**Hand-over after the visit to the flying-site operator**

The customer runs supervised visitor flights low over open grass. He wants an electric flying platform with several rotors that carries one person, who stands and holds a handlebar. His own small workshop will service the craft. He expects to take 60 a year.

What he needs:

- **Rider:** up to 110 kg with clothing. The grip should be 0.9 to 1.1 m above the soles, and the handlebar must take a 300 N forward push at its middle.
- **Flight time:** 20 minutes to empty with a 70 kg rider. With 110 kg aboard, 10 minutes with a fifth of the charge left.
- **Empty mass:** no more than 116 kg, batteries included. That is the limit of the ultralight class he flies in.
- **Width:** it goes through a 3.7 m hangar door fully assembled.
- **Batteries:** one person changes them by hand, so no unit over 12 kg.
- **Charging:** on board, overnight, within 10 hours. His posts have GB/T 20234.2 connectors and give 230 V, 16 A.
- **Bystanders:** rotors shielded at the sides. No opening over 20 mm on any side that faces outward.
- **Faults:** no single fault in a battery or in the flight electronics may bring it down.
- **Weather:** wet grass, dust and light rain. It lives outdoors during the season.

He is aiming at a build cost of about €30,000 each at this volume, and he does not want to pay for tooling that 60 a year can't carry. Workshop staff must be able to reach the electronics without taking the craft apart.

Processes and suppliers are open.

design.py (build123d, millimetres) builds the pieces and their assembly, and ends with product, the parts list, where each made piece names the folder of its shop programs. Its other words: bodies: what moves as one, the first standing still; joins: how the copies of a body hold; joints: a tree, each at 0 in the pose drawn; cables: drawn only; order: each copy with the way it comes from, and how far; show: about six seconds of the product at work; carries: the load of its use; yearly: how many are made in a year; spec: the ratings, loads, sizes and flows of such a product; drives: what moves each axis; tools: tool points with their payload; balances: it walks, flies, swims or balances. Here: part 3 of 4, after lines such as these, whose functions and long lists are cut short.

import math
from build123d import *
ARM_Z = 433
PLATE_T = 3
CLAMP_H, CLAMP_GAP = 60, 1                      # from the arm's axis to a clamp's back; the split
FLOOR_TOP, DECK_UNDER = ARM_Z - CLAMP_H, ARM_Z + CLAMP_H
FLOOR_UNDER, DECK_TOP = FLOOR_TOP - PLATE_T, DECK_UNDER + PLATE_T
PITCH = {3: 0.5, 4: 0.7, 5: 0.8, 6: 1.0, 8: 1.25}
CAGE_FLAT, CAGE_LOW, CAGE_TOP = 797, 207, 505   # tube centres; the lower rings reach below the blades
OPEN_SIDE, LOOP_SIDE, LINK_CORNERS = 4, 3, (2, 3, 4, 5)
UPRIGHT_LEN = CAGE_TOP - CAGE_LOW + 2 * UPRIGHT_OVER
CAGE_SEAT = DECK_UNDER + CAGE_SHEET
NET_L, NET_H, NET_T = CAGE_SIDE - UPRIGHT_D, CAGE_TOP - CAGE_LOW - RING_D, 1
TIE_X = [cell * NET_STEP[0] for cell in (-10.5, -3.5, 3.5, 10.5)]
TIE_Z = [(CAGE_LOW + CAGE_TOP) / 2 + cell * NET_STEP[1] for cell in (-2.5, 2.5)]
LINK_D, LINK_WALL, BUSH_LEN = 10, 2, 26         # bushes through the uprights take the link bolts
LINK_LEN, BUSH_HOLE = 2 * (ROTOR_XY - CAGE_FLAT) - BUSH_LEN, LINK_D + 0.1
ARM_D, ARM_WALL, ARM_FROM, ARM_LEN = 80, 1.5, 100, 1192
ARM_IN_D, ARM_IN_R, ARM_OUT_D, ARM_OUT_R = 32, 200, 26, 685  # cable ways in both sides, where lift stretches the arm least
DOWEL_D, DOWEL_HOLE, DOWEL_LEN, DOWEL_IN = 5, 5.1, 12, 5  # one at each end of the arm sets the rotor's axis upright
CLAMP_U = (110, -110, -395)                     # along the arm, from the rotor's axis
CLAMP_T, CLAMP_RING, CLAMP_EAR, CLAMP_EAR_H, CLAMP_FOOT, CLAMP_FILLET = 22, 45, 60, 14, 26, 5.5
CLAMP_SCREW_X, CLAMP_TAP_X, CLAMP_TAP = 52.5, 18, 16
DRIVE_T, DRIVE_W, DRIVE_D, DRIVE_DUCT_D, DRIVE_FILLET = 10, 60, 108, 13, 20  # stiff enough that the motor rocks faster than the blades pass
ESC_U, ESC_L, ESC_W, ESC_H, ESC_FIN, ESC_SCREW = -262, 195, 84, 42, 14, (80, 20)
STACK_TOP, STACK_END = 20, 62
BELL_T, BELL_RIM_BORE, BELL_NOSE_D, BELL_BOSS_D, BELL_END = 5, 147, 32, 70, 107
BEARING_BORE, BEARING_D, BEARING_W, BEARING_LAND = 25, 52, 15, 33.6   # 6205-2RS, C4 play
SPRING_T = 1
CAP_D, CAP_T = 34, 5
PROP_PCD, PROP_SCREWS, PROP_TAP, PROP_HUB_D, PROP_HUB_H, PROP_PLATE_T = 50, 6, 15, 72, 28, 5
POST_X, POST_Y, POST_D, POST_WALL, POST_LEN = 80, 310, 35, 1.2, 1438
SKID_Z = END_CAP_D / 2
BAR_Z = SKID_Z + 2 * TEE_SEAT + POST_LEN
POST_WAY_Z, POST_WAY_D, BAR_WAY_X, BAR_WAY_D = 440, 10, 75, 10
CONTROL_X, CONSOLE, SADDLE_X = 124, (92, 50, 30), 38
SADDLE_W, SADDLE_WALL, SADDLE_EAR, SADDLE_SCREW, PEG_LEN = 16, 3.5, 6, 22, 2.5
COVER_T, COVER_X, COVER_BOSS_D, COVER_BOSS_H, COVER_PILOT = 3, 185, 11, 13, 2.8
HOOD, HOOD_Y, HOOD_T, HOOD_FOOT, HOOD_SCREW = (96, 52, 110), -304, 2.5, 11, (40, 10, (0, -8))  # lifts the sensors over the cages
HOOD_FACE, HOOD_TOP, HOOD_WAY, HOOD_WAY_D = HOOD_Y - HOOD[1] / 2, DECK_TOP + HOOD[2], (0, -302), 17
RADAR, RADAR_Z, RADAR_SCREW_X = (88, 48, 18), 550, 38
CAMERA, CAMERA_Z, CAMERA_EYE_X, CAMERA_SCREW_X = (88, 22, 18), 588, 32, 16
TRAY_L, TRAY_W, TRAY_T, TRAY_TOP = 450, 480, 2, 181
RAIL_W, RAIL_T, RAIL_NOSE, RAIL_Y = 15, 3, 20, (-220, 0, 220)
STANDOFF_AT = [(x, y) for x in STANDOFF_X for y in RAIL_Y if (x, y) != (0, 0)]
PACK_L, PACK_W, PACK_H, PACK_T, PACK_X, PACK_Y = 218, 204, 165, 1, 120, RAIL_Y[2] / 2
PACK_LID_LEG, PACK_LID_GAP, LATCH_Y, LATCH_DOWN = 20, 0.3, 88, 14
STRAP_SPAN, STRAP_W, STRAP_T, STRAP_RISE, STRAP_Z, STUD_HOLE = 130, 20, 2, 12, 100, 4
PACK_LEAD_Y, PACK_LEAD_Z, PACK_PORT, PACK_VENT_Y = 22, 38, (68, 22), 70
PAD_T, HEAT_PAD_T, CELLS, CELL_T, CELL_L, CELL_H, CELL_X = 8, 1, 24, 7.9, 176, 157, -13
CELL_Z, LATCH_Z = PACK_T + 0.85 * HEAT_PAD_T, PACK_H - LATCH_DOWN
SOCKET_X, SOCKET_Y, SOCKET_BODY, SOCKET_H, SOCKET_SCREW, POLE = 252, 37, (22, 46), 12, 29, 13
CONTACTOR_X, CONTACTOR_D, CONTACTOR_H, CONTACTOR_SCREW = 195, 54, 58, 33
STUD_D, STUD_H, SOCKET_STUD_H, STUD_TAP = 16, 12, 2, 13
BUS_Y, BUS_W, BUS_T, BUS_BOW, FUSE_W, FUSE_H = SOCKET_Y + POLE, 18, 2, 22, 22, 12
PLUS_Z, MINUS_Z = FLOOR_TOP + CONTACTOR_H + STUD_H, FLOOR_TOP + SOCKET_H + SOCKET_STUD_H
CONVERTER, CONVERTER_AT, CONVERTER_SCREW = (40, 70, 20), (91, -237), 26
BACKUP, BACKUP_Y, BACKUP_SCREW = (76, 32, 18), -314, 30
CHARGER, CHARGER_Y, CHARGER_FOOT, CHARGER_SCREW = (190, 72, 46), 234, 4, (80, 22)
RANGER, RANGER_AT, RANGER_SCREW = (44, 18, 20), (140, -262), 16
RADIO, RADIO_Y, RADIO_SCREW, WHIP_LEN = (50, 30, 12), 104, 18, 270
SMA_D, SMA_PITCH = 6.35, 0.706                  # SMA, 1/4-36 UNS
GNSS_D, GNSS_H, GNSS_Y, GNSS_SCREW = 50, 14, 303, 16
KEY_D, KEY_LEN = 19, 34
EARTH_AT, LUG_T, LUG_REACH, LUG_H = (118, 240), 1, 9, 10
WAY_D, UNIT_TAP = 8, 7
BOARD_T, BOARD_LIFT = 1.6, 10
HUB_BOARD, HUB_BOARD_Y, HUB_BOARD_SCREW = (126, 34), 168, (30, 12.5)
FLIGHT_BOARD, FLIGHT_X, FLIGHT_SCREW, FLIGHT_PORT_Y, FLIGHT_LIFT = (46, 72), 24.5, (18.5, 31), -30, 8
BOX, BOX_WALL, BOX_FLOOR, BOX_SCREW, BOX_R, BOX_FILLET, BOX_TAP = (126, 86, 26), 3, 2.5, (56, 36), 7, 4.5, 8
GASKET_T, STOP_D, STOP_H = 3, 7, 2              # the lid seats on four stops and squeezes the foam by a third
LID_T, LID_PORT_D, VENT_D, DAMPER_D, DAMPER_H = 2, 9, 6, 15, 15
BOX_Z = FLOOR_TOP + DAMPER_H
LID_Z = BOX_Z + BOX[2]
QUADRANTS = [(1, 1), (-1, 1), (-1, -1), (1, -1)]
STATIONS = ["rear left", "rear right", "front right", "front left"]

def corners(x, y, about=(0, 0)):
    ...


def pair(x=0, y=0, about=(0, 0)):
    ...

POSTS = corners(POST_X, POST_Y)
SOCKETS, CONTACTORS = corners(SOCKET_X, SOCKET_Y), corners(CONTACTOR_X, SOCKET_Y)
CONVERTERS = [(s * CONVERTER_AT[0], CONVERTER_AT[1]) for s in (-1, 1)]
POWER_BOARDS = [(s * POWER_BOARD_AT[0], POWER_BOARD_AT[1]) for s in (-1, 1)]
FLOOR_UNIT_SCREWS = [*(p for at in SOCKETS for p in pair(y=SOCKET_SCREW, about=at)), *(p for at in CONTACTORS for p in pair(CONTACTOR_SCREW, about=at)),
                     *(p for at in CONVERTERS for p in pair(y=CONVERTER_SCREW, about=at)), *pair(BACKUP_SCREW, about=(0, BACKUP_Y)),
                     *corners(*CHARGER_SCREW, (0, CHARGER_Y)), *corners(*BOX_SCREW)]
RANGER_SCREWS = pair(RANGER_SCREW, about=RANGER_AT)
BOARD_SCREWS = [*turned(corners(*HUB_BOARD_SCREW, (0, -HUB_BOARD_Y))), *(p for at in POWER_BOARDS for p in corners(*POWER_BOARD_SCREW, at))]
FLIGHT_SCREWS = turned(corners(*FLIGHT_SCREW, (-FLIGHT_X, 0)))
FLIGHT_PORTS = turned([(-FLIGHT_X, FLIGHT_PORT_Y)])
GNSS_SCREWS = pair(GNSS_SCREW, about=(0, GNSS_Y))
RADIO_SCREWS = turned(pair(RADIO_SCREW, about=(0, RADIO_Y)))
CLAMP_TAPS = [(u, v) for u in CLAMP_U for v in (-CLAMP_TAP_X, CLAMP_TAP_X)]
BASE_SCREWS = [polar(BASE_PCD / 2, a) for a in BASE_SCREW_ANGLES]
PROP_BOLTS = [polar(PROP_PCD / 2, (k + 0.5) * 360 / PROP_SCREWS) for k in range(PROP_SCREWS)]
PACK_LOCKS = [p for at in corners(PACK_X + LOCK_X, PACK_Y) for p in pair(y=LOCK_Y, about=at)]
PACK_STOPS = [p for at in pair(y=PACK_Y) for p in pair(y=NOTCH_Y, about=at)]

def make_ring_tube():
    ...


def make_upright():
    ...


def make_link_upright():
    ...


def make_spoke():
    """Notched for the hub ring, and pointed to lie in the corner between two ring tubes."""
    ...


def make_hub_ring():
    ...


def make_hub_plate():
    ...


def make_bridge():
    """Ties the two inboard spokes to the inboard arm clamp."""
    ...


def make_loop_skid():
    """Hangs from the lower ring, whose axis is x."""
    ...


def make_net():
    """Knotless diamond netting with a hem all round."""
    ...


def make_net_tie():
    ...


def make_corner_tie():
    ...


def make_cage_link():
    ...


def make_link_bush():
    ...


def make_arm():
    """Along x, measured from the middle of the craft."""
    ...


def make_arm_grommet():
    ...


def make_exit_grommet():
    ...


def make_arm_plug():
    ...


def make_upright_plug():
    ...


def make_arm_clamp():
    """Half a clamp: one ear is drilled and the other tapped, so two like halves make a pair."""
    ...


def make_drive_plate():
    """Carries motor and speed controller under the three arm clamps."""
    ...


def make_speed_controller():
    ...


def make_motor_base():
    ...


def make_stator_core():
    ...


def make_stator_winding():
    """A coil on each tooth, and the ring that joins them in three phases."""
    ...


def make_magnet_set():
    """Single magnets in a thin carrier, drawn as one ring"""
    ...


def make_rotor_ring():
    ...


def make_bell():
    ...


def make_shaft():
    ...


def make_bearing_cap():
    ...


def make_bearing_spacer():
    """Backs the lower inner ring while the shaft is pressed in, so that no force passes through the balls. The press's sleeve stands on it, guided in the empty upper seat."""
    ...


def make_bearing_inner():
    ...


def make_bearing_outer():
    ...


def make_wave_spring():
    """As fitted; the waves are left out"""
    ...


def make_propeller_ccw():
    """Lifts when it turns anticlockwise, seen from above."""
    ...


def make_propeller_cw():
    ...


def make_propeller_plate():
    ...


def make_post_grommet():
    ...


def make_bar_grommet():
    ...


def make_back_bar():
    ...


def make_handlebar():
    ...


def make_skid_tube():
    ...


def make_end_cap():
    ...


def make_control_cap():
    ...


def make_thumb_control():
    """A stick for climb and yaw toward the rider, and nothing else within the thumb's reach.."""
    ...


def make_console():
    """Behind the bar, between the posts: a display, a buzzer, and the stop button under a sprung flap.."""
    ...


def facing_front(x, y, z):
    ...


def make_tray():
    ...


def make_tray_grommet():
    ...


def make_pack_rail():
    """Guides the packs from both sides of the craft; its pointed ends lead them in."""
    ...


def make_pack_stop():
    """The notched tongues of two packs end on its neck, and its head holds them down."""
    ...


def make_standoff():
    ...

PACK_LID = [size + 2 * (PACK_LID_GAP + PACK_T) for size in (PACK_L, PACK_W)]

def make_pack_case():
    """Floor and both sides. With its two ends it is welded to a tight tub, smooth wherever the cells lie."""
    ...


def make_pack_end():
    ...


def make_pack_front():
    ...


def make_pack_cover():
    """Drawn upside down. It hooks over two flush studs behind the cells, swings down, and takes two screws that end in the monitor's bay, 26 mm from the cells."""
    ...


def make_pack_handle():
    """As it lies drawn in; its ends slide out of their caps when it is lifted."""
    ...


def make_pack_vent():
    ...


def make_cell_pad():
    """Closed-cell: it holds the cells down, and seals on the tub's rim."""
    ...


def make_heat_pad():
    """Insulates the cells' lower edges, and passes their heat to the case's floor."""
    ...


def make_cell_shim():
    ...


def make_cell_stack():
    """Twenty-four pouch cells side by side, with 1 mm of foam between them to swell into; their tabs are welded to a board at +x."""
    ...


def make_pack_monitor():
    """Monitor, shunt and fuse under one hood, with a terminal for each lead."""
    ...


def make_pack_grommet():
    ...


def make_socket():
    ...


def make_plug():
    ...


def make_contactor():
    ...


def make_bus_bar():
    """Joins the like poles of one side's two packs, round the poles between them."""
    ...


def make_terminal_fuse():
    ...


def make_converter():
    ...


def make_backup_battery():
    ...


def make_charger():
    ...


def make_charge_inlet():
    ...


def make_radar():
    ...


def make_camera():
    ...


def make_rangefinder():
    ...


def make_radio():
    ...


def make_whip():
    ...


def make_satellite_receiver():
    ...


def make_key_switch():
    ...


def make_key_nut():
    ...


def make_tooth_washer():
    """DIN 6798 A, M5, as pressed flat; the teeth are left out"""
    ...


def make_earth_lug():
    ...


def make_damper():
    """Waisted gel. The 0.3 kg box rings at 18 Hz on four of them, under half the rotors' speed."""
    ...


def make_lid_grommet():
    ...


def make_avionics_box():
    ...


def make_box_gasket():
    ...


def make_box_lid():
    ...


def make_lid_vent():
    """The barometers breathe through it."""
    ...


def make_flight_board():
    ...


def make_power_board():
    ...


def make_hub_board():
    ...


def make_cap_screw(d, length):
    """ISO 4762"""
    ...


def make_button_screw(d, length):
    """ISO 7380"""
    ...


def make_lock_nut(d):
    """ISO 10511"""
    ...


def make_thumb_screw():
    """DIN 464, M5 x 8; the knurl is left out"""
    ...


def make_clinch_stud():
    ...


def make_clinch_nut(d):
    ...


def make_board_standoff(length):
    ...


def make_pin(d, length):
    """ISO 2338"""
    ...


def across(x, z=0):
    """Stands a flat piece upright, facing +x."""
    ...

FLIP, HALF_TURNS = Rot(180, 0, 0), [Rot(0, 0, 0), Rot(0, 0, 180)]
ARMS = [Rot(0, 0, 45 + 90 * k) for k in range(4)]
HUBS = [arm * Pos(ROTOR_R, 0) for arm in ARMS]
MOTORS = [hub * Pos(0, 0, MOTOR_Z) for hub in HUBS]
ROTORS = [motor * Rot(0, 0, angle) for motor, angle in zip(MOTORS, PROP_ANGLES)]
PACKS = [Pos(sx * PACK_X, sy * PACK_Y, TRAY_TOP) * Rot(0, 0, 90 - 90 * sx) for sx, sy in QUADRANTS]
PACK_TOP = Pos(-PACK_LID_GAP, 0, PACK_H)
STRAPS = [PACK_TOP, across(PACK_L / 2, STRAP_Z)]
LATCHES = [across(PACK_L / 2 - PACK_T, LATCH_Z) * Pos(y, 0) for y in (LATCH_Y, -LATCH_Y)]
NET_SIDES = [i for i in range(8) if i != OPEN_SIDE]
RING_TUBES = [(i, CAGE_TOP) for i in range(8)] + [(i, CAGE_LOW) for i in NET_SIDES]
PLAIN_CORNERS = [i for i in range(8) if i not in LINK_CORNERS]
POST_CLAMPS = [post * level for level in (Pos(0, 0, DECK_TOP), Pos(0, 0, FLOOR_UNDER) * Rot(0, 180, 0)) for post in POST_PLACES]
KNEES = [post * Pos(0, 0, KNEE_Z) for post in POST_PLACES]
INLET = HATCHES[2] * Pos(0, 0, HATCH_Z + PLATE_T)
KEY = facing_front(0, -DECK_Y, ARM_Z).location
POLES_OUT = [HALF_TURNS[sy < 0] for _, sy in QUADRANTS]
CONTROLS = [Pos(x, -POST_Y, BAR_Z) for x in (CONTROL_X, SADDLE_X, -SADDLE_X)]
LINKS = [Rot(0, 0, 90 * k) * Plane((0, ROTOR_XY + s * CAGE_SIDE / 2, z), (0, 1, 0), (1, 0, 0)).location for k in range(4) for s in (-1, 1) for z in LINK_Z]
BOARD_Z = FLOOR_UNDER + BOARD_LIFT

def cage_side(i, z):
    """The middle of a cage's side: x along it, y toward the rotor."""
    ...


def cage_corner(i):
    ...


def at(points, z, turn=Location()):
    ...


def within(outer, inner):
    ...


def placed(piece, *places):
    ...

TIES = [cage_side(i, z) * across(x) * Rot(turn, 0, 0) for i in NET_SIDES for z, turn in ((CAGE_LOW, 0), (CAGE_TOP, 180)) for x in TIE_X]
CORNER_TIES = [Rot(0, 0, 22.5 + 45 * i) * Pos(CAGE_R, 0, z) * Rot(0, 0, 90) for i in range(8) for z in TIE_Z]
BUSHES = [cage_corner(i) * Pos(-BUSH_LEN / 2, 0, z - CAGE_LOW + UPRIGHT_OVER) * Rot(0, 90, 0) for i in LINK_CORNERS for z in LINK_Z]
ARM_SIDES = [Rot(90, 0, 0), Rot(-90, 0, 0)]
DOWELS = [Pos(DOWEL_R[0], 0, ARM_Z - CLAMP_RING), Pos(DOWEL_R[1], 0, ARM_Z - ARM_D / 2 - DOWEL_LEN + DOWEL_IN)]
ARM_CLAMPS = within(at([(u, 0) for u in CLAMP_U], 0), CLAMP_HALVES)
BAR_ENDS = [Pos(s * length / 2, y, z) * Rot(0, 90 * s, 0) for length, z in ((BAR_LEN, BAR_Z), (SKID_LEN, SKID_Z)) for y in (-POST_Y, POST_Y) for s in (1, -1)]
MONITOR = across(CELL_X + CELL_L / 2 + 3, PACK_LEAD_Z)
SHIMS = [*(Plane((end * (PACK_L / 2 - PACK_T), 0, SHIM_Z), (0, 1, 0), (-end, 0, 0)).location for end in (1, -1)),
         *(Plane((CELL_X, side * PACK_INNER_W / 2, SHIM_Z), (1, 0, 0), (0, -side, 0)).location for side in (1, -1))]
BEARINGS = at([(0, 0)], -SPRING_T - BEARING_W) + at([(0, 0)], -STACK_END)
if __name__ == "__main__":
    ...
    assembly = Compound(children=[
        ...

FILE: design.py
        Pos(0, -POST_Y, BAR_Z) * make_handlebar(),  # Handlebar-1
        *placed(make_bar_grommet(), at(pair(BAR_WAY_X, about=(0, -POST_Y)), BAR_Z, FLIP)),  # Bar grommet
        *placed(make_post_grommet(), [Plane((x, -POST_Y, POST_WAY_Z), (0, 0, 1), (0, 1, 0)).location for x in (-POST_X, POST_X)]),  # Post grommet
        Pos(0, POST_Y, BAR_Z) * make_back_bar(),  # Back bar-1
        *placed(make_skid_tube(), at(pair(y=-POST_Y), SKID_Z)),  # Skid tube
        *placed(make_end_cap(), BAR_ENDS),  # End cap
        CONTROLS[0] * make_thumb_control(),  # Thumb control-1
        Pos(0, -POST_Y, BAR_Z) * make_console(),  # Console with stop button-1
        *placed(make_control_cap(), within(CONTROLS, HALF_TURNS[1:])),  # Control cap
        *placed(make_button_screw(4, 12), within(CONTROLS, [facing_front(0, -SADDLE_EAR, side * SADDLE_SCREW).location for side in (1, -1)])),  # Control screw, nylon patch

        *placed(make_arm(), within(ARMS, [Pos(0, 0, ARM_Z)])),  # Arm
        *placed(make_pin(DOWEL_D, DOWEL_LEN), within(ARMS, DOWELS)),  # Arm dowel
        *placed(make_arm_grommet(), within(ARMS, within([Pos(ARM_IN_R, 0, ARM_Z)], ARM_SIDES))),  # Arm grommet
        *placed(make_exit_grommet(), within(ARMS, within([Pos(ARM_OUT_R, 0, ARM_Z)], ARM_SIDES))),  # Exit grommet
        *placed(make_arm_plug(), within(ARMS, [Pos(ARM_FROM + ARM_LEN, 0, ARM_Z) * Rot(0, 90, 0)])),  # Arm plug
        *placed(make_arm_clamp(), within(HUBS, ARM_CLAMPS)),  # Arm clamp
        *placed(make_cap_screw(6, 25), within(within(HUBS, ARM_CLAMPS), [Pos(CLAMP_SCREW_X, CLAMP_EAR_H) * Rot(-90, 0, 0)])),  # Clamp screw, thread lock
        *placed(make_drive_plate(), MOTORS),  # Drive plate
        *placed(make_button_screw(6, 20), within(MOTORS, at(CLAMP_TAPS, 0, FLIP) + at(BASE_SCREWS, DRIVE_T))),  # Plate screw, thread lock
        *placed(make_button_screw(6, 16), within(HUBS, at(CLAMP_TAPS, CAGE_SEAT))),  # Cage screw, thread lock
        *placed(make_speed_controller(), within(MOTORS, [Pos(ESC_U, 0)])),  # Speed controller
        *placed(make_button_screw(4, 16), within(MOTORS, at(corners(*ESC_SCREW, (ESC_U, 0)), DRIVE_T))),  # Controller screw, thread lock

        *placed(make_motor_base(), MOTORS),  # Motor base
        *placed(make_stator_core(), MOTORS),  # Motor stator
        *placed(make_stator_winding(), MOTORS),  # Motor winding
        *placed(make_bearing_outer(), within(MOTORS, BEARINGS)),  # Bearing outer ring
        *placed(make_bearing_inner(), within(ROTORS, BEARINGS)),  # Bearing inner ring
        *placed(make_bearing_spacer(), within(ROTORS, [Pos(0, 0, BEARING_W - STACK_END)])),  # Bearing spacer
        *placed(make_shaft(), ROTORS),  # Motor shaft
        *placed(make_bell(), ROTORS),  # Motor bell
        *placed(make_rotor_ring(), ROTORS),  # Rotor ring
        *placed(make_magnet_set(), ROTORS),  # Rotor magnets
        *placed(make_wave_spring(), within(ROTORS, [Pos(0, 0, -SPRING_T)])),  # Wave spring
        *placed(make_bearing_cap(), ROTORS),  # Bearing cap
        *placed(make_button_screw(8, 16), within(ROTORS, [Pos(0, 0, CAP_T)])),  # Shaft screw, thread lock
        *placed(make_propeller_ccw(), within(ROTORS[0::2], [Pos(0, 0, -BELL_END - PROP_HUB_H / 2)])),  # Propeller CCW
        *placed(make_propeller_cw(), within(ROTORS[1::2], [Pos(0, 0, -BELL_END - PROP_HUB_H / 2)])),  # Propeller CW
        *placed(make_propeller_plate(), within(ROTORS, [Pos(0, 0, -BELL_END - PROP_HUB_H - PROP_PLATE_T)])),  # Hub washer
        *placed(make_cap_screw(6, 45), within(ROTORS, at(PROP_BOLTS, -BELL_END - PROP_HUB_H - PROP_PLATE_T, FLIP))),  # Hub screw, thread lock

        *placed(make_ring_tube(), within(HUBS, [cage_side(i, z) for i, z in RING_TUBES])),  # Ring tube
        *placed(make_upright(), within(HUBS, [cage_corner(i) for i in PLAIN_CORNERS])),  # Upright
        *placed(make_link_upright(), within(HUBS, [cage_corner(i) for i in LINK_CORNERS])),  # Link upright
        *placed(make_link_bush(), within(HUBS, BUSHES)),  # Link bush

        *placed(make_upright_plug(), within(HUBS, within([cage_corner(i) for i in range(8)], [Pos(0, 0, UPRIGHT_LEN), FLIP]))),  # Upright plug
        *placed(make_spoke(), within(HUBS, [Rot(0, 0, 22.5 + 45 * i) * Pos(0, 0, CAGE_TOP) for i in range(8)])),  # Spoke
        *placed(make_hub_ring(), within(HUBS, [Pos(0, 0, CAGE_SEAT)])),  # Hub ring
        *placed(make_hub_plate(), within(HUBS, [Pos(0, 0, DECK_UNDER)])),  # Hub plate
        *placed(make_bridge(), within(HUBS, [Pos(CLAMP_U[2], 0, CAGE_SEAT) * Rot(0, 0, 90) * FLIP])),  # Bridge
        *placed(make_loop_skid(), within(HUBS, [cage_side(LOOP_SIDE, CAGE_LOW)])),  # Loop skid
        *placed(make_net(), within(HUBS, [cage_side(i, (CAGE_LOW + CAGE_TOP) / 2) * Pos(0, NET_T / 2) * Rot(90, 0, 0) for i in NET_SIDES])),  # Guard net
        *placed(make_net_tie(), within(HUBS, TIES)),  # Net tie
        *placed(make_corner_tie(), within(HUBS, CORNER_TIES)),  # Corner tie
        *placed(make_cage_link(), within(LINKS, [Pos(0, 0, -LINK_LEN / 2)])),  # Cage link
        *placed(make_cap_screw(5, 90), within(LINKS, [Pos(0, 0, LINK_LEN / 2 + BUSH_LEN)])),  # Link bolt
        *placed(make_lock_nut(5), within(LINKS, [Pos(0, 0, -LINK_LEN / 2 - BUSH_LEN) * FLIP])),  # Link nut

        Pos(0, 0, TRAY_TOP - TRAY_T) * make_tray(),  # Battery tray-1
        *placed(make_tray_grommet(), at(POSTS, TRAY_TOP - TRAY_T)),  # Tray grommet
        *placed(make_pack_rail(), at([(0, y) for y in RAIL_Y], TRAY_TOP)),  # Pack rail
        *placed(make_pack_stop(), at(PACK_STOPS, TRAY_TOP)),  # Pack stop
        *placed(make_button_screw(5, 8), at(PACK_STOPS, TRAY_TOP - TRAY_T, FLIP)),  # Stop screw, thread lock
        *placed(make_standoff(), at(STANDOFF_AT, TRAY_TOP + RAIL_T)),  # Tray standoff
        *placed(make_button_screw(5, 16), at(STANDOFF_AT, FLOOR_TOP), at(STANDOFF_AT, TRAY_TOP - TRAY_T, FLIP)),  # Standoff screw, thread lock
        *placed(make_pack_case(), PACKS),  # Pack case
        *placed(make_pack_cover(), within(PACKS, [PACK_TOP * FLIP])),  # Pack cover
        *placed(make_clinch_stud(), within(PACKS, within(HALF_TURNS[1:], LATCHES))),  # Cover stud
        *placed(make_clinch_nut(4), within(PACKS, within(LATCHES, [FLIP]))),  # Case nut
        *placed(make_button_screw(4, 6), within(PACKS, within(LATCHES, [Pos(0, 0, 2 * PACK_T)]))),  # Case screw, nylon patch
        *placed(make_pack_end(), within(PACKS, [across(-PACK_L / 2)])),  # Pack end
        *placed(make_pack_front(), within(PACKS, [across(PACK_L / 2 - PACK_T)])),  # Pack front
        *placed(make_pack_vent(), within(PACKS, [across(PACK_L / 2 - PACK_T, PACK_LEAD_Z) * Pos(PACK_VENT_Y, 0)])),  # Pack vent
        *placed(make_pack_handle(), within(PACKS, STRAPS)),  # Pack handle
        *placed(make_clinch_stud(), within(within(PACKS, STRAPS), at(pair(STRAP_SPAN / 2), -PACK_T))),  # Handle stud
        *placed(make_lock_nut(4), within(within(PACKS, STRAPS), at(pair(STRAP_SPAN / 2), STRAP_T))),  # Handle nut
        *placed(make_clinch_nut(5), at(PACK_LOCKS, TRAY_TOP - TRAY_T, FLIP)),  # Pack nut
        *placed(make_thumb_screw(), at(PACK_LOCKS, TRAY_TOP + PACK_T)),  # Pack screw, nylon patch
        *placed(make_heat_pad(), within(PACKS, [Pos(CELL_X, 0, PACK_T)])),  # Heat pad
        *placed(make_cell_pad(), within(PACKS, [Pos(0, 0, PACK_H - PACK_T - PAD_T)])),  # Cell pad
        *placed(make_cell_shim(), within(PACKS, SHIMS)),  # Cell shim
        *placed(make_cell_stack(), within(PACKS, [Pos(CELL_X, 0, CELL_Z)])),  # Battery cells
        *placed(make_pack_monitor(), within(PACKS, [MONITOR])),  # Pack monitor
        *placed(make_pack_grommet(), within(PACKS, [across(PACK_L / 2, PACK_LEAD_Z)])),  # Pack grommet
        *placed(make_plug(), at(SOCKETS, FLOOR_UNDER)),  # Power plug
        *placed(make_socket(), [place * turn for place, turn in zip(at(SOCKETS, FLOOR_TOP), POLES_OUT)]),  # Power socket

        *placed(make_contactor(), [place * turn for place, turn in zip(at(CONTACTORS, FLOOR_TOP), POLES_OUT)]),  # Contactor
        *placed(make_bus_bar(), within(HALF_TURNS, [Pos(CONTACTOR_X, 0, PLUS_Z) * HALF_TURNS[1], Pos(SOCKET_X, 0, MINUS_Z)])),  # Bus bar
        *placed(make_button_screw(8, 12), at(corners(SOCKET_X, BUS_Y), MINUS_Z + BUS_T)),  # Bus screw, thread lock
        *placed(make_terminal_fuse(), at(corners(CONTACTOR_X, BUS_Y), PLUS_Z + BUS_T)),  # Drive fuse
        *placed(make_button_screw(8, 25), at(corners(CONTACTOR_X, BUS_Y), PLUS_Z + BUS_T + FUSE_H)),  # Fuse screw, thread lock
        *placed(make_converter(), at(CONVERTERS, FLOOR_TOP)),  # Converter
        Pos(0, BACKUP_Y, FLOOR_TOP) * make_backup_battery(),  # Backup battery-1
        Pos(0, CHARGER_Y, FLOOR_TOP) * make_charger(),  # Charger-1
        INLET * make_charge_inlet(),  # Charge inlet-1
        Pos(*EARTH_AT, FLOOR_UNDER) * FLIP * make_button_screw(5, 12),  # Earth screw-1
        Pos(*EARTH_AT, FLOOR_TOP) * make_tooth_washer(),  # Earth washer-1
        Pos(*EARTH_AT, FLOOR_TOP + LUG_T) * make_earth_lug(),  # Earth lug-1
        Pos(*EARTH_AT, FLOOR_TOP + 2 * LUG_T) * make_lock_nut(5),  # Earth nut-1
        facing_front(0, HOOD_FACE + HOOD_T, RADAR_Z).location * FLIP * make_radar(),  # Radar-1
        facing_front(0, HOOD_FACE + HOOD_T, CAMERA_Z).location * FLIP * make_camera(),  # Stereo camera-1
        Pos(*RANGER_AT, FLOOR_UNDER) * FLIP * make_rangefinder(),  # Rangefinder-1
        *placed(make_satellite_receiver(), [Pos(0, HOOD_Y, HOOD_TOP), Pos(0, GNSS_Y, DECK_TOP)]),  # Satellite receiver
        *placed(make_radio(), at(pair(y=-RADIO_Y), DECK_UNDER, FLIP)),  # Radio
        *placed(make_whip(), at(pair(y=-RADIO_Y), DECK_TOP)),  # Whip antenna
        KEY * make_key_switch(),  # Key switch-1
        KEY * Pos(0, 0, -COVER_T) * FLIP * make_key_nut(),  # Key switch nut-1
        *placed(make_button_screw(4, 8), at(FLOOR_UNIT_SCREWS, FLOOR_UNDER, FLIP), at(RANGER_SCREWS, FLOOR_TOP), at(GNSS_SCREWS, DECK_UNDER, FLIP), at(RADIO_SCREWS, DECK_TOP),
                at(pair(GNSS_SCREW, about=(0, HOOD_Y)), HOOD_TOP - HOOD_T, FLIP), [facing_front(s * x, HOOD_FACE, z).location for x, z in ((RADAR_SCREW_X, RADAR_Z), (CAMERA_SCREW_X, CAMERA_Z)) for s in (1, -1)], at(corners(*BOX_SCREW), LID_Z + LID_T)),  # Unit screw, nylon patch
        *placed(make_damper(), at(corners(*BOX_SCREW), FLOOR_TOP)),  # Damper
        Pos(0, 0, BOX_Z) * make_avionics_box(),  # Avionics box-1
        Pos(0, 0, LID_Z - STOP_H) * make_box_gasket(),  # Box gasket-1
        Pos(0, 0, LID_Z) * make_box_lid(),  # Box lid-1
        Pos(0, 0, LID_Z) * make_lid_vent(),  # Lid vent-1
        *placed(make_lid_grommet(), at(FLIGHT_PORTS, LID_Z)),  # Lid grommet
        *placed(make_flight_board(), within(HALF_TURNS, [Pos(-FLIGHT_X, 0, BOX_Z + FLIGHT_LIFT)])),  # Flight control board
        *placed(make_hub_board(), within(HALF_TURNS, [Pos(0, -HUB_BOARD_Y, BOARD_Z)])),  # Bus hub board
        *placed(make_power_board(), at(POWER_BOARDS, BOARD_Z)),  # Power board
        *placed(make_board_standoff(BOARD_LIFT), at(BOARD_SCREWS, FLOOR_UNDER)),  # Board standoff
        *placed(make_board_standoff(FLIGHT_LIFT), at(FLIGHT_SCREWS, BOX_Z)),  # Box standoff
        *placed(make_button_screw(3, 6), at(BOARD_SCREWS, BOARD_Z + BOARD_T), at(FLIGHT_SCREWS, BOX_Z + FLIGHT_LIFT + BOARD_T)),  # Board screw, nylon patch
    ])


# ---------------------------------------------------------------- the product
def some(name, numbers):
    return [f"{name}-{n}" for n in numbers]


def every(name, count):
    return some(name, range(1, count + 1))


def share(name, k, count, first=0):
    """The copies that belong to station, pack or post k."""
    return some(name, range(first + k * count + 1, first + (k + 1) * count + 1))


def way(place, x=0, y=0, z=0):
    return [round(v, 6) for v in (place * Pos(x, y, z)).position - place.position]


def put(copies, direction=None, travel=60, **more):
    step = {"put": [copies] if isinstance(copies, str) else copies, **more}
    return {**step, "from": list(direction), "travel": travel} if direction else step


def made(folder, material, finish, **more):
    return {"folder": folder, "material": material, "finish": finish, **more}


def bought(name, material, finish, grams, **more):
    return {"bought": name, "material": material, "finish": finish, "grams": grams, **more}


def thread(d, start, end, male=False, pitch=None):
    return {"male": male, "d": d, "pitch": pitch or PITCH[d], "from": list(start), "to": list(end)}


def threads(d, points, z0=0, z1=UNIT_TAP):
    return [thread(d, (*p, z0), (*p, z1)) for p in points]


def saddle_threads(places):
    return [thread(4, (x, CLAMP_GAP / 2, z), (x, SADDLE_EAR, z)) for x in places for z in (SADDLE_SCREW, -SADDLE_SCREW)]


def pole_thread(top):
    return thread(8, (0, POLE, top), (0, POLE, top - STUD_TAP))


ABOVE, BELOW, FRONT, BACK = (0, 0, 1), (0, 0, -1), (0, -1, 0), (0, 1, 0)
AL, SHEET_AL, STRONG_AL = "aluminium 6061-T6", "aluminium 5052-H32", "aluminium 7075-T6"
BLACK, PAINTED, BRIGHT, PLASTIC = "black anodised", "#1b1c1e paint", "aluminium", "black plastic"
MOTOR_KIT = "frameless outrunner stator 145 x 42, 36 slots, 43 rpm/V, 100 V, 230 A lasting, 300 A peak, sensorless (back-EMF position)"
BATTERY = "lithium pouch battery 24S 88.8 V 30 Ah with protection (BMS), thermistors, shunt, CAN, 250 A main fuse and 7.5 A auxiliary fuse"
CONNECTOR = "keyed anti-spark power connector 350 A with latch, 2 poles and 6 auxiliary pins"


def propeller(k):
    return f"Propeller {'CW' if k % 2 else 'CCW'}-{k // 2 + 1}"


def cage_joins(k):
    rings, spokes = share("Ring tube", k, len(RING_TUBES)), share("Spoke", k, 8)
    uprights = dict(zip([*PLAIN_CORNERS, *LINK_CORNERS], share("Upright", k, 4) + share("Link upright", k, 4)))
    welds = [[ring, uprights[corner % 8]] for ring, (i, _) in zip(rings, RING_TUBES) for corner in (i - 1, i)]
    welds += [[spoke, other] for i, spoke in enumerate(spokes) for other in (uprights[i], f"Hub ring-{k + 1}", f"Hub plate-{k + 1}")]
    welds += [[f"Bridge-{k + 1}", spokes[i]] for i in (OPEN_SIDE - 1, OPEN_SIDE)]
    welds += [[f"Loop skid-{k + 1}", rings[RING_TUBES.index((LOOP_SIDE, CAGE_LOW))]]]
    welds += [[bush, uprights[LINK_CORNERS[n // 2]]] for n, bush in enumerate(share("Link bush", k, len(BUSHES)))]
    ties = iter(share("Net tie", k, len(TIES)))
    lashed = [[tie, other, "tie"] for i, net in zip(NET_SIDES, share("Guard net", k, 7)) for z in (CAGE_LOW, CAGE_TOP) for _ in TIE_X
              for tie in [next(ties)] for other in (net, rings[RING_TUBES.index((i, z))])]
    lashed += [[tie, other, "tie"] for n, tie in enumerate(share("Corner tie", k, len(CORNER_TIES))) for corner in [n // len(TIE_Z)]
               for other in (uprights[corner], *(net for i, net in zip(NET_SIDES, share("Guard net", k, 7)) if i in (corner, (corner + 1) % 8)))]
    plugged = [[plug, uprights[n // 2], "press"] for n, plug in enumerate(share("Upright plug", k, 16))]
    return [[*w, "weld"] for w in welds] + lashed + plugged


def station_joins(k):
    n, arm = k + 1, f"Arm-{k + 1}"
    return [*cage_joins(k),
            *([block, arm, "glue"] for block in share("Root block", k, 2)), *([half, arm, "clamp"] for half in share("Arm clamp", k, 6)),
            *([dowel, seat, "press"] for dowel, seat in zip(share("Arm dowel", k, 2), (share("Root block", k, 2)[0], share("Arm clamp", k, 6)[1]))),
            *([grommet, arm, "snap"] for grommet in share("Arm grommet", k, 2) + share("Exit grommet", k, 2)),
            [f"Arm plug-{n}", arm, "press"],
            [f"Motor stator-{n}", f"Motor base-{n}", "glue"],
            *([ring, f"Motor base-{n}", "press"] for ring in share("Bearing outer ring", k, 2)),
            [share("Bearing inner ring", k, 2)[1], f"Motor shaft-{n}", "press"],
            [f"Motor shaft-{n}", f"Motor bell-{n}", "press"], [f"Rotor ring-{n}", f"Motor bell-{n}", "glue"], [f"Rotor magnets-{n}", f"Rotor ring-{n}", "glue"]]


def post_joins(k):
    post, bar = f"Post-{k + 1}", "Back bar-1" if k < 2 else "Handlebar-1"
    tees = share("Tee", k, 2)
    return [*([clamp, post, "clamp"] for clamp in (f"Post clamp-{k + 1}", f"Post clamp-{k + 5}", f"Knee clamp-{k + 1}")),
            [f"Post pin-{k + 1}", post, "press"], [f"Tray grommet-{k + 1}", "Battery tray-1", "snap"],
            [f"Knee clamp-{k + 1}", f"Tie tube-{1 if k in (0, 3) else 2}", "glue"],
            *([tee, post, "glue"] for tee in tees), *([pin, tee, "press"] for pin, tee in zip(share("Tee pin", k, 2), tees)),
            [tees[0], bar, "glue"], [tees[1], f"Skid tube-{2 if k < 2 else 1}", "glue"]]


def pack_joins(k):
    """The cells are squeezed between foam shims, and pressed on the heat pad by the cover's foam."""
    n, shims, studs = k + 1, share("Cell shim", k, 4), share("Handle stud", k, 4)
    case, front, end, cover = (f"Pack {name}-{n}" for name in ("case", "front", "end", "cover"))
    return [[front, case, "weld"], [end, case, "weld"], *([stud, end, "press"] for stud in share("Cover stud", k, 2)), *([nut, front, "press"] for nut in share("Case nut", k, 2)),
            *([stud, wall, "press"] for stud, wall in zip(studs, (cover, cover, front, front))),
            *([shim, wall, "glue"] for shim, wall in zip(shims, (front, end, case, case))), [f"Cell pad-{n}", cover, "glue"], [f"Heat pad-{n}", case, "glue"],
            [f"Pack grommet-{n}", front, "snap"], [f"Pack vent-{n}", front, "snap"], [f"Power plug-{n}", f"Power socket-{n}", "press"]]  # the plug also has a latch


def cage_steps(k):
    """Welded on a jig, painted, then netted."""
    hub, rings = HUBS[k], share("Ring tube", k, len(RING_TUBES))
    uprights = dict(zip([*PLAIN_CORNERS, *LINK_CORNERS], share("Upright", k, 4) + share("Link upright", k, 4)))
    return {"group": f"cage {k + 1}", "steps": [
        put(f"Hub plate-{k + 1}"), put(f"Hub ring-{k + 1}", ABOVE), put(share("Spoke", k, 8), ABOVE), put(f"Bridge-{k + 1}", BELOW),
        put([uprights[i] for i in range(8)], BELOW, 350), put(rings[:8], ABOVE), put(rings[8:], BELOW), put(f"Loop skid-{k + 1}", BELOW),
        *(put(bush, way(hub * place, z=1), 30) for bush, place in zip(share("Link bush", k, len(BUSHES)), BUSHES)),
        put(share("Upright plug", k, 16)[0::2], ABOVE, 15), put(share("Upright plug", k, 16)[1::2], BELOW, 15),
        *(put(net, way(hub * cage_side(i, 0), y=-1)) for i, net in zip(NET_SIDES, share("Guard net", k, 7))),
        put(share("Net tie", k, len(TIES)) + share("Corner tie", k, len(CORNER_TIES)), in_place="tied")]}


def drive_steps(k):
    n = k + 1
    upper, lower = zip(share("Bearing outer ring", k, 2), share("Bearing inner ring", k, 2))
    return [{"group": f"rotor {n}", "steps": [put(f"Motor bell-{n}"), put(f"Motor shaft-{n}", BELOW, 130), put(f"Rotor ring-{n}", ABOVE), put(f"Rotor magnets-{n}", ABOVE, 70)]},
            {"group": f"drive {n}", "steps": [
                put(f"Motor base-{n}"), put(list(lower), BELOW, 30), put(f"Bearing spacer-{n}", ABOVE), put([f"Motor stator-{n}", f"Motor winding-{n}"], BELOW, 70),
                put(f"@rotor {n}", BELOW, 80), put(list(upper), ABOVE, 30), put(f"Wave spring-{n}", ABOVE, 20), put(f"Bearing cap-{n}", ABOVE, 20), put(f"Shaft screw, thread lock-{n}", ABOVE, 30),
                put(f"Drive plate-{n}", ABOVE, 30), put(share("Plate screw, thread lock", k, 10)[6:], ABOVE, 30),
                put(f"Speed controller-{n}", BELOW), put(share("Controller screw, thread lock", k, 4), ABOVE, 30)]}]


def arm_steps(k):
    n, grommets, halves, screws = k + 1, share("Arm grommet", k, 2) + share("Exit grommet", k, 2), share("Arm clamp", k, 6), share("Clamp screw, thread lock", k, 6)
    blocks, dowels, webs, web_screws = share("Root block", k, 2), share("Arm dowel", k, 2), share("Root web", k, 2), share("Web screw, thread lock", k, 4)
    inward, left, right = way(ARMS[k], x=-1), way(ARMS[k], y=1), way(ARMS[k], y=-1)
    return [{"group": f"outer clamp {n}", "steps": [put(halves[1]), put(dowels[1], ABOVE, 20)]},
            {"group": f"arm {n}", "steps": [
                put(f"Arm-{n}"), put(blocks[1], inward, 260), put(blocks[0], inward, 40), put(dowels[0], BELOW, 20),
                put(grommets[0::2], right, 20), put(grommets[1::2], left, 20), put(f"Arm plug-{n}", way(ARMS[k], x=1), 30),
                put(webs[0], left, 30), put(web_screws[:2], left, 20), put(webs[1], right, 30), put(web_screws[2:], right, 20),
                put(f"@outer clamp {n}", BELOW), put(halves[3::2], BELOW), put(halves[0::2], ABOVE), put(screws[0::2], ABOVE), put(screws[1::2], BELOW),
                put(f"@drive {n}", BELOW), put(share("Plate screw, thread lock", k, 10)[:6], BELOW)]}]


def pack_steps(k):
    n, studs, nuts, handles = k + 1, share("Handle stud", k, 4), share("Handle nut", k, 4), share("Pack handle", k, 2)
    outward, inward = way(PACKS[k], x=1), way(PACKS[k], x=-1)
    swing = {"at": [round(v, 3) for v in (PACKS[k] * PACK_TOP * Pos(-PACK_LID[0] / 2, 0, -LATCH_DOWN)).position], "axis": way(PACKS[k], y=-1), "angle": 4.5}
    return [{"group": f"pack cover {n}", "steps": [put(f"Pack cover-{n}"), put(studs[:2], BELOW, 20), put(handles[0], ABOVE, 20), put(nuts[:2], ABOVE, 20), put(f"Cell pad-{n}", BELOW, 30)]},
            {"group": f"pack {n}", "steps": [
                put(f"Pack case-{n}"), put([f"Pack end-{n}", f"Pack front-{n}"], ABOVE, 180), put(share("Cover stud", k, 2), outward, 20),
                put(studs[2:] + share("Case nut", k, 2), inward, 20), put(handles[1], outward, 20), put(nuts[2:], outward, 20),
                put([f"Pack grommet-{n}", f"Pack vent-{n}"], outward, 20), put(f"Heat pad-{n}", ABOVE, 180), put(share("Cell shim", k, 4), ABOVE, 180),
                put([f"Battery cells-{n}", f"Pack monitor-{n}"], ABOVE, 180), put(f"@pack cover {n}", turn=swing, path=[way(PACKS[k], x=-12), [0, 0, 30]]),
                put(share("Case screw, nylon patch", k, 2), outward, 20)]}]


def frame_steps():
    units = iter(every("Unit screw, nylon patch", 99))
    floor, ranger, gnss, radios, roof, sensors, lid = ([next(units) for _ in range(n)] for n in (len(FLOOR_UNIT_SCREWS), 2, 2, 4, 2, 4, 4))
    boards, covers, panels, nuts = every("Board screw, nylon patch", 24), every("Cover screw", 16), every("Panel screw, thread lock", 12), every("Panel nut", 12)
    roots, ends, hatch_nuts, hatch_screws = every("Root screw, thread lock", 32), every("Bulkhead screw, thread lock", 8), every("Hatch nut", 16), every("Hatch screw, nylon patch", 16)
    return [
        {"group": "avionics", "steps": [
            put("Avionics box-1"), put(every("Box standoff", 8), BELOW, 20), put(every("Flight control board", 2), ABOVE, 30), put(boards[16:], ABOVE, 30), put("Box gasket-1", ABOVE, 20),
            put("Box lid-1", ABOVE, 20), put("Lid vent-1", ABOVE, 20), put(every("Lid grommet", 2), ABOVE, 20), put(lid, ABOVE, 20), put(every("Damper", 4), BELOW, 20)]},
        {"group": "front", "steps": [
            put("Front cover-1"), put(every("Lamp board", 2), FRONT, 30), put(every("Lamp screw", 4), FRONT, 30), put(every("Lamp lens", 2), FRONT, 20), put("Key switch-1", FRONT), put("Key switch nut-1", BACK)]},
        {"group": "hood", "steps": [put("Sensor hood-1"), put("Satellite receiver-1", ABOVE), put(roof, BELOW, 20), put(["Radar-1", "Stereo camera-1"], BACK), put(sensors, FRONT, 20)]},
        {"group": "inlet", "steps": [put("Inlet hatch-1"), put(hatch_nuts[12:], BELOW, 20), put("Charge inlet-1", ABOVE), put(hatch_screws[12:], ABOVE, 20)]},
        *({"group": f"panel {k + 1}", "steps": [put(f"Side panel-{k + 1}"), put(nuts[3 * k:3 * k + 3], ABOVE, 10), put(nuts[6 + 3 * k:9 + 3 * k], BELOW, 10)]} for k in range(2)),
        *({"group": f"bulkhead {k + 1}", "steps": [
            put(f"Bulkhead-{k + 1}"), put(share("Bulkhead nut", 1 - k, 6), ABOVE, 10), put(share("Bulkhead nut", 1 - k, 6, 12), BELOW, 10), put(share("Bulkhead grommet", k, 3), (BACK, FRONT)[k], 20)]} for k in range(2)),
        {"group": "deck", "steps": [
            put("Deck plate-1"), put(hatch_nuts[:12] + every("Flange nut", 8), BELOW, 20), put("Deck grommet-1", ABOVE, 20), put("@hood", ABOVE), put(covers[12:], BELOW, 20),
            put("Satellite receiver-2", ABOVE), put(gnss, BELOW, 20), put(every("Radio", 2), BELOW), put(radios, ABOVE, 20), put(every("Foot mat", 2), ABOVE, 20)]},
        put("Floor plate-1"), put(every("Board standoff", 16), BELOW, 20), put(some("Flange nut", range(9, 17)), ABOVE, 20),
        put("Earth screw-1", BELOW, 20), put("Earth washer-1", ABOVE, 20), put("Earth lug-1", ABOVE, 20), put("Earth nut-1", ABOVE, 20),
        put(every("Tray standoff", 8), BELOW), put(every("Standoff screw, thread lock", 8), ABOVE, 20), put("Rangefinder-1", BELOW), put(ranger, ABOVE, 20),
        put([*every("Power socket", 4), *every("Contactor", 4), *every("Converter", 2), "Backup battery-1", "Charger-1"], ABOVE, 90), put("@avionics", ABOVE), put(floor, BELOW, 20),
        put(every("Bus bar", 4), ABOVE), put(every("Bus screw, thread lock", 4), ABOVE, 20), put(every("Drive fuse", 4), ABOVE, 20), put(every("Fuse screw, thread lock", 4), ABOVE, 30),
        put([*every("Bus hub board", 2), *every("Power board", 2)], ABOVE, 30), put(boards[:16], ABOVE, 30),
        *(step for k in range(4) for step in (put(f"@arm {k + 1}", ABOVE, 150), put(roots[4 * k:4 * k + 4], BELOW, 30))),
        put("@bulkhead 1", ABOVE, 130), put("@bulkhead 2", ABOVE, 130), put(ends[:4], BELOW, 20),
        put("@front", FRONT), put("Rear cover-1", BACK), put("@panel 1", (1, 0, 0)), put("@panel 2", (-1, 0, 0)), put(covers[:6] + panels[:6], BELOW, 20),
        put("@deck", ABOVE), put(roots[16:] + ends[4:] + covers[6:12] + panels[6:], ABOVE, 30),
        *post_steps(),
        put(every("Hatch seal", 3), ABOVE, 20), put(every("Hatch", 2), ABOVE, 20), put("@inlet", ABOVE), put(hatch_screws[:12], ABOVE, 20),
        {"group": "tray", "steps": [
            put("Battery tray-1"), put(every("Pack nut", 8), BELOW, 20), put(every("Tray grommet", 4), ABOVE, 20),
            put(every("Pack stop", 4), ABOVE, 20), put(every("Stop screw, thread lock", 4), BELOW, 20), put(every("Pack rail", 3), ABOVE, 20)]},
        put("@tray", BELOW, 170), put(some("Standoff screw, thread lock", range(9, 17)), BELOW, 20)]


def pinch_step(screw, place):
    """In from the side, once it has come down past the posts."""
    return put(screw, path=[way(place, x=30), way(place, y=-25), [0, 0, BAR_Z - place.position.Z]])


def post_steps():
    """Each post comes from below with its lower clamp. The upper clamp slides down it, and is pinched before its flange is screwed down."""
    steps = []
    for k in range(4):
        n, lower, upper = k + 1, POST_CLAMPS[k + 4], POST_CLAMPS[k]
        steps += [{"group": f"post {n}", "steps": [
                      put(f"Post-{n}"), put(f"Post pin-{n}", (1, 0, 0), 50), put(f"Post clamp-{n + 4}", ABOVE, 1200), put(share("Pinch screw, thread lock", k, 2, 8), way(lower, x=1), 30)]},
                  put(f"@post {n}", BELOW, 1200), put(share("Flange screw, thread lock", k, 4, 16), BELOW, 20), put(f"Post clamp-{n}", ABOVE, 1000),
                  *(pinch_step(screw, upper) for screw in share("Pinch screw, thread lock", k, 2)), put(share("Flange screw, thread lock", k, 4), ABOVE, 20)]
    return [*steps, put(every("Post grommet", 2), BACK, 10)]


def upper_steps():
    caps = every("End cap", 8)
    return [
        *(step for k in range(4) for step in (put(f"@cage {k + 1}", ABOVE, 560), put(share("Cage screw, thread lock", k, 6), ABOVE, 40))),
        *(step for k in range(4) for step in (put(share("Cage link", k, 4), way(LINKS[4 * k], x=1), 20), put(share("Link bolt", k, 4), way(LINKS[4 * k], z=1), 100), put(share("Link nut", k, 4), way(LINKS[4 * k], z=-1), 20))),
        *({"group": f"tie {n}", "steps": [put(f"Tie tube-{n}"), put(f"Knee clamp-{rear}", BACK), put(f"Knee clamp-{front}", FRONT)]} for n, rear, front in ((1, 1, 4), (2, 2, 3))),
        put("@tie 1", ABOVE, 640), put("@tie 2", ABOVE, 640),
        *(pinch_step(screw, place) for screw, place in zip(some("Pinch screw, thread lock", range(17, 21)), KNEES)),
        {"group": "handlebar", "steps": [put("Handlebar-1"), put("Tee-5", (-1, 0, 0), 220), put("Tee-7", (1, 0, 0), 220), put(every("Bar grommet", 2), BELOW, 70),
                                         put(["Thumb control-1", "Console with stop button-1"], BACK, 30), put(every("Control cap", 3), FRONT, 30), put(every("Control screw, nylon patch", 6), FRONT, 20)]},
        put("@handlebar", ABOVE), put(some("Tee", (1, 3)), ABOVE), put(some("Tee", range(2, 9, 2)), BELOW), put(every("Tee pin", 4), BACK), put(some("Tee pin", range(5, 9)), FRONT),
        put(["Back bar-1", *every("Skid tube", 2)], (1, 0, 0), 600),
        put(caps[0::2], (1, 0, 0), 30), put(caps[1::2], (-1, 0, 0), 30), put(every("Whip antenna", 2), ABOVE, 20),
        *(put(f"@pack {k + 1}", path=[[sx * 247, 0, 0], [0, 0, -175]]) for k, (sx, _) in enumerate(QUADRANTS)),
        *(put(share("Pack screw, nylon patch", k, 2), path=[[0, 0, 20], [sx * 60, 0, 0], [0, 0, -180]]) for k, (sx, _) in enumerate(QUADRANTS)), *(put(f"Power plug-{k + 1}", path=[[0, 0, -20], [sx * 60, 0, 0], [0, 0, -300]]) for k, (sx, _) in enumerate(QUADRANTS)),
        put([propeller(k) for k in range(4)], BELOW), put(every("Hub washer", 4), BELOW, 20), put(every("Hub screw, thread lock", 24), BELOW)]


def spin(turns, seconds, lean=(0, 0, 0, 0)):
    return {"move": {f"{name} rotor": 360 * (turns + more) for name, more in zip(STATIONS, lean)}, "seconds": seconds, "steady": True}


product = {
    "name": "Stand-on manned multirotor flying platform",
    "yearly": 60,
    "pieces": {
        "Floor plate": made("floor_plate", AL, PAINTED),
        "Deck plate": made("deck_plate", AL, PAINTED),
        "Foot mat": made("foot_mat", "rubber EPDM", "black rubber"),
        "Root block": made("root_block", AL, BLACK),
        "Root web": made("root_web", SHEET_AL, BLACK),
        "Web screw, thread lock": {"bought": "ISO7380 M6x12"},
        "Root screw, thread lock": {"bought": "ISO7380 M8x20"},
        "Bulkhead": made("bulkhead", SHEET_AL, BLACK),
        "Bulkhead grommet": bought("edge grommet for a 44 mm hole", "rubber EPDM", "black rubber", 2.5),
        "Bulkhead nut": {"bought": "CLINCH M5"},
        "Bulkhead screw, thread lock": {"bought": "ISO7380 M5x10"},
        "Hatch seal": made("hatch_seal", "rubber EPDM", "black rubber"),
        "Hatch": made("hatch", AL, PAINTED),
        "Inlet hatch": made("inlet_hatch", AL, PAINTED),
        "Hatch nut": {"bought": "CLINCH M4"},
        "Hatch screw, nylon patch": {"bought": "ISO7380 M4x10"},
        "Side panel": made("side_panel", SHEET_AL, BLACK),
        "Panel nut": {"bought": "CLINCH M4"},
        "Panel screw, thread lock": {"bought": "ISO7380 M4x8"},
        "Front cover": made("front_cover", "PA12", PLASTIC),
        "Rear cover": made("rear_cover", "PA12", PLASTIC),
        "Sensor hood": made("sensor_hood", "PA12", PLASTIC),
        "Deck grommet": bought("cable grommet 14 x 17 x 3", "rubber EPDM", "black rubber", 0.8),
        "Cover screw": {"bought": "TAPPING 3.5x13"},
        "Lamp board": made("lamp_board", "FR4", "white plastic"),
        "Lamp screw": {"bought": "TAPPING 2.2x6.5"},
        "Lamp lens": made("lamp_lens", "acrylic", "#2cf08c plastic"),
        "Post": made("post", AL, PAINTED),
        "Post clamp": made("post_clamp", AL, BRIGHT),
        "Post pin": {"bought": "ISO2338 4x40"},
        "Flange nut": {"bought": "CLINCH M5"},
        "Flange screw, thread lock": {"bought": "ISO7380 M5x16", "finish": "blackened steel"},
        "Knee clamp": made("knee_clamp", AL, BRIGHT),
        "Pinch screw, thread lock": {"bought": "ISO4762 M5x16", "finish": "blackened steel"},
        "Tie tube": made("tie_tube", AL, PAINTED),
        "Tee": made("tee", AL, BRIGHT),
        "Tee pin": {"bought": "ISO2338 4x40", "finish": "blackened steel"},
        "Handlebar": made("handlebar", AL, PAINTED),
        "Bar grommet": bought("edge grommet for a 10 mm hole", "rubber EPDM", "black rubber", 0.3),
        "Post grommet": bought("edge grommet for a 10 mm hole in tube", "rubber EPDM", "black rubber", 0.3),
        "Back bar": made("back_bar", AL, PAINTED),
        "Skid tube": made("skid_tube", STRONG_AL, PAINTED),
        "End cap": bought("push-on end cap for 30 mm tube", "rubber EPDM", "black rubber", 12),
        "Thumb control": bought("handlebar control for 30 mm tube: sealed hall stick 12 V on CAN", "PA6-GF30", PLASTIC, 50, threads=saddle_threads([0])),
        "Console with stop button": bought("sealed handlebar console for 30 mm tube: display and buzzer 12 V 2 W with two supplies and two CAN ports, two-pole emergency stop button 5 A under a flap",
                                           "PA6-GF30", PLASTIC, 150, threads=saddle_threads([SADDLE_X, -SADDLE_X])),
        "Control cap": bought("clamp half of a handlebar control for 30 mm tube", "PA6-GF30", PLASTIC, 5),
        "Control screw, nylon patch": {"bought": "ISO7380 M4x12", "finish": "blackened steel"},
        "Arm": made("arm", STRONG_AL, PAINTED),
        "Arm dowel": {"bought": "ISO2338 5x12"},
        "Arm grommet": bought("edge grommet for a 32 mm hole", "rubber EPDM", "black rubber", 2),
        "Exit grommet": bought("edge grommet for a 26 mm hole", "rubber EPDM", "black rubber", 1.6),
        "Arm plug": bought("soft tube plug 80 x 1.5", "TPE", "black rubber", 22),
        "Arm clamp": made("arm_clamp", AL, BLACK),
        "Clamp screw, thread lock": {"bought": "ISO4762 M6x25"},
        "Drive plate": made("drive_plate", AL, BLACK),
        "Plate screw, thread lock": {"bought": "ISO7380 M6x20"},
        "Cage screw, thread lock": {"bought": "ISO7380 M6x16"},
        "Speed controller": bought("potted brushless motor driver (ESC) 24S 100 V, 250 A lasting, 350 A peak, two isolated CAN ports", AL, BRIGHT, 740, threads=threads(4, corners(*ESC_SCREW), 0, -UNIT_TAP - 1)),
        "Controller screw, thread lock": {"bought": "ISO7380 M4x16"},
        "Motor base": made("motor_base", AL, BLACK),
        "Motor stator": bought(MOTOR_KIT, "electrical steel M270-35A", "dark grey steel", 1600),
        "Motor winding": bought(MOTOR_KIT, "copper", "copper", 750),
        "Bearing outer ring": {"bought": "BEARING 6205"},
        "Bearing inner ring": {"bought": "BEARING 6205"},
        "Bearing spacer": made("bearing_spacer", AL, BRIGHT),
        "Motor shaft": made("motor_shaft", "alloy steel 42CrMo4", "nickel"),
        "Motor bell": made("motor_bell", AL, BRIGHT),
        "Rotor ring": made("rotor_ring", "mild steel S235", "zinc steel"),
        "Rotor magnets": bought("rotor magnet ring for a 145 x 42 outrunner motor, 42 poles N45SH", "neodymium", "nickel", 420),

        "Wave spring": bought("wave spring washer 25.4 x 33 for 6205 preload, 150 N", "stainless spring steel 301", "stainless steel", 2, flexible=True),
        "Bearing cap": made("bearing_cap", AL, BRIGHT),
        "Shaft screw, thread lock": {"bought": "ISO7380 M8x16"},
        "Propeller CCW": bought("carbon propeller 54 x 24 inch, two blades, CCW", "carbon fibre", "#26282a plastic", 620),
        "Propeller CW": bought("carbon propeller 54 x 24 inch, two blades, CW", "carbon fibre", "#26282a plastic", 620),
        "Hub washer": made("hub_washer", AL, BLACK),
        "Hub screw, thread lock": {"bought": "ISO4762 M6x45"},
        "Ring tube": made("ring_tube", AL, PAINTED),
        "Upright": made("upright", AL, PAINTED),
        "Link upright": made("link_upright", AL, PAINTED),
        "Link bush": made("link_bush", AL, PAINTED),
        "Upright plug": bought("soft tube plug 22 x 1", "TPE", "black rubber", 1.5),
        "Spoke": made("spoke", AL, PAINTED),
        "Hub ring": made("hub_ring", AL, PAINTED),
        "Hub plate": made("hub_plate", AL, PAINTED),
        "Bridge": made("bridge", SHEET_AL, PAINTED),
        "Loop skid": made("loop_skid", "aluminium 6061-T4", PAINTED),
        "Guard net": bought("knotless diamond netting, 14 mm mesh, 1 mm UV-proof twine, hemmed", "HDPE", "#4b4d52 plastic", 29),
        "Net tie": bought("cable tie 4.8 mm, UV grade", "PA6", PLASTIC, 0.5, flexible=True),
        "Corner tie": bought("cable tie 4.8 mm, UV grade, long", "PA6", PLASTIC, 0.6, flexible=True),
        "Cage link": made("cage_link", AL, BLACK),
        "Link bolt": {"bought": "ISO4762 M5x90", "finish": "blackened steel"},
        "Link nut": {"bought": "ISO10511 M5", "finish": "blackened steel"},
        "Battery tray": made("battery_tray", AL, "#4a4c4a paint"),
        "Tray grommet": bought("grommet 35 x 40 x 2", "rubber EPDM", "black rubber", 3),
        "Pack rail": made("pack_rail", AL, BLACK),
        "Pack stop": made("pack_stop", AL, BLACK),
        "Stop screw, thread lock": {"bought": "ISO7380 M5x8"},
        "Tray standoff": made("tray_standoff", AL, BRIGHT),
        "Standoff screw, thread lock": {"bought": "ISO7380 M5x16"},
        "Pack case": made("pack_case", SHEET_AL, BLACK),
        "Pack cover": made("pack_cover", SHEET_AL, BLACK),
        "Cover stud": {"bought": "STUD M4x10"},
        "Case nut": {"bought": "CLINCH M4"},
        "Case screw, nylon patch": {"bought": "ISO7380 M4x6"},
        "Pack end": made("pack_end", SHEET_AL, BLACK),
        "Pack front": made("pack_front", SHEET_AL, BLACK),
        "Pack vent": bought("push-in membrane vent for a 6 mm hole in 1 mm sheet", "TPE", "black rubber", 0.4),
        "Pack handle": bought("retracting strap handle 150 x 20, pulls out to 35, for 400 N", "TPU", "black rubber", 14),
        "Handle stud": {"bought": "STUD M4x10"},
        "Handle nut": {"bought": "ISO10511 M4"},
        "Pack nut": {"bought": "CLINCH M5"},
        "Pack screw, nylon patch": bought("knurled thumb screw DIN 464 M5 x 8", "stainless steel 303", "stainless steel", 15, threads=[thread(5, (0, 0, 0), (0, 0, -8), True)]),
        "Heat pad": made("heat_pad", "silicone", "grey rubber"),
        "Cell pad": made("cell_pad", "foam", "dark grey foam"),
        "Cell shim": made("cell_shim", "foam", "dark grey foam"),
        "Battery cells": bought(BATTERY, "lithium cells", "silver plastic", 9600),
        "Pack monitor": bought(BATTERY, "FR4", "green plastic", 180),
        "Pack grommet": bought("three-way cable grommet with strain relief", "rubber EPDM", "black rubber", 12),
        "Power plug": bought(f"plug of a {CONNECTOR}", "PA6-GF30", "#b5202a plastic", 70),
        "Power socket": bought(f"panel socket of a {CONNECTOR}", "PA6-GF30", PLASTIC, 70, threads=[*threads(4, pair(y=SOCKET_SCREW)), pole_thread(MINUS_Z - FLOOR_TOP)]),
        "Contactor": bought("sealed contactor 120 V 350 A with precharge, coil 12 V 3 W", "PBT-GF30", PLASTIC, 350, threads=[*threads(4, pair(CONTACTOR_SCREW)), pole_thread(PLUS_Z - FLOOR_TOP)]),
        "Bus bar": made("bus_bar", "copper", "#d8641c paint"),
        "Bus screw, thread lock": {"bought": "ISO7380 M8x12"},
        "Drive fuse": bought("terminal fuse 250 A 125 V for an M8 screw, with insulating bush", "PBT-GF30", PLASTIC, 25),
        "Fuse screw, thread lock": {"bought": "ISO7380 M8x25"},
        "Converter": bought("isolated DC-DC converter 60-110 V to 12.3 V 60 W, fused input, OR-ing FET at the output", AL, BRIGHT, 90, threads=threads(4, pair(y=CONVERTER_SCREW))),
        "Backup battery": bought("backup battery 3S 11.1 V 1 Ah with protection and thermistor", "ABS", "blue plastic", 85, threads=threads(4, pair(BACKUP_SCREW))),
        "Charger": bought("potted on-board charger 1.5 kW with fan, fused input, earthed case, four isolated and fused 100.8 V outputs, CAN", AL, BRIGHT, 950, threads=threads(4, corners(*CHARGER_SCREW))),
        "Charge inlet": bought("vehicle charge inlet GB/T 20234.2 16 A with cap and flange seal", "PA6-GF30", PLASTIC, 170),
        "Earth screw": {"bought": "ISO7380 M5x12"},
        "Earth washer": bought("serrated lock washer DIN 6798 A M5", "stainless spring steel 301", "stainless steel", 0.4),
        "Earth lug": bought("angled ring terminal M5 for 1.5 mm2, tinned", "copper", "nickel", 1),
        "Earth nut": {"bought": "ISO10511 M5"},
        "Radar": bought("77 GHz obstacle radar 12 V 2.5 W, CAN", "PBT-GF30", PLASTIC, 90, threads=threads(4, pair(RADAR_SCREW_X))),
        "Stereo camera": bought("stereo camera with vision processor 12 V 4 W, CAN", AL, PLASTIC, 70, threads=threads(4, pair(CAMERA_SCREW_X))),
        "Rangefinder": bought("laser rangefinder 40 m 12 V 1 W, CAN", "ABS", PLASTIC, 15, threads=threads(4, pair(RANGER_SCREW))),
        "Satellite receiver": bought("GNSS receiver with compass 12 V 1 W, CAN", "ASA", PLASTIC, 35, threads=threads(4, pair(GNSS_SCREW))),
        "Radio": bought("telemetry radio 12 V 3 W, CAN, SMA socket", AL, PLASTIC, 40, threads=[*threads(4, pair(RADIO_SCREW)), thread(SMA_D, (0, 0, -PLATE_T), (0, 0, -PLATE_T - 8), True, SMA_PITCH)]),
        "Whip antenna": bought("whip antenna, SMA", "TPU", "black rubber", 20, threads=[thread(SMA_D, (0, 0, 0), (0, 0, 9), pitch=SMA_PITCH)]),
        "Key switch": bought("sealed two-pole key switch 19 mm 12 V 4 A", "zinc", "nickel", 35, threads=[thread(KEY_D, (0, 0, 0), (0, 0, -14), True, 1)]),
        "Key switch nut": bought("panel nut M19 x 1", "brass C360", "nickel", 5, threads=[thread(KEY_D, (0, 0, 0), (0, 0, 4), pitch=1)]),
        "Unit screw, nylon patch": {"bought": "ISO7380 M4x8"},
        "Damper": bought("silicone gel vibration mount 15 x 15, 1 N/mm, M4 stud and M4 insert", "silicone", "blue rubber", 5, threads=[*threads(4, [(0, 0)]), thread(4, (0, 0, DAMPER_H), (0, 0, DAMPER_H + 6), True)]),
        "Avionics box": made("avionics_box", AL, BRIGHT),
        "Box gasket": made("box_gasket", "foam", "dark grey foam"),
        "Box lid": made("box_lid", SHEET_AL, BRIGHT),
        "Lid vent": bought("push-in membrane vent for a 6 mm hole", "TPE", "black rubber", 0.4),
        "Lid grommet": bought("cable grommet 5 x 9 x 2", "rubber EPDM", "black rubber", 0.5),
        "Flight control board": made("flight_board", "FR4", "green plastic"),
        "Bus hub board": made("hub_board", "FR4", "green plastic"),
        "Power board": made("power_board", "FR4", "green plastic"),
        "Board standoff": {"bought": "STANDOFF M3x10"},
        "Box standoff": {"bought": "STANDOFF M3x8"},
        "Board screw, nylon patch": {"bought": "ISO7380 M3x6"},
    },
    "bodies": {"frame": ["Floor plate-1"],
               **{f"{name} propeller": [*(f"{piece}-{k + 1}" for piece in ("Motor shaft", "Motor bell", "Rotor ring", "Rotor magnets", "Bearing spacer", "Wave spring", "Bearing cap", "Shaft screw, thread lock", "Hub washer")),
                                        propeller(k), *share("Bearing inner ring", k, 2), *share("Hub screw, thread lock", k, PROP_SCREWS)] for k, name in enumerate(STATIONS)}},
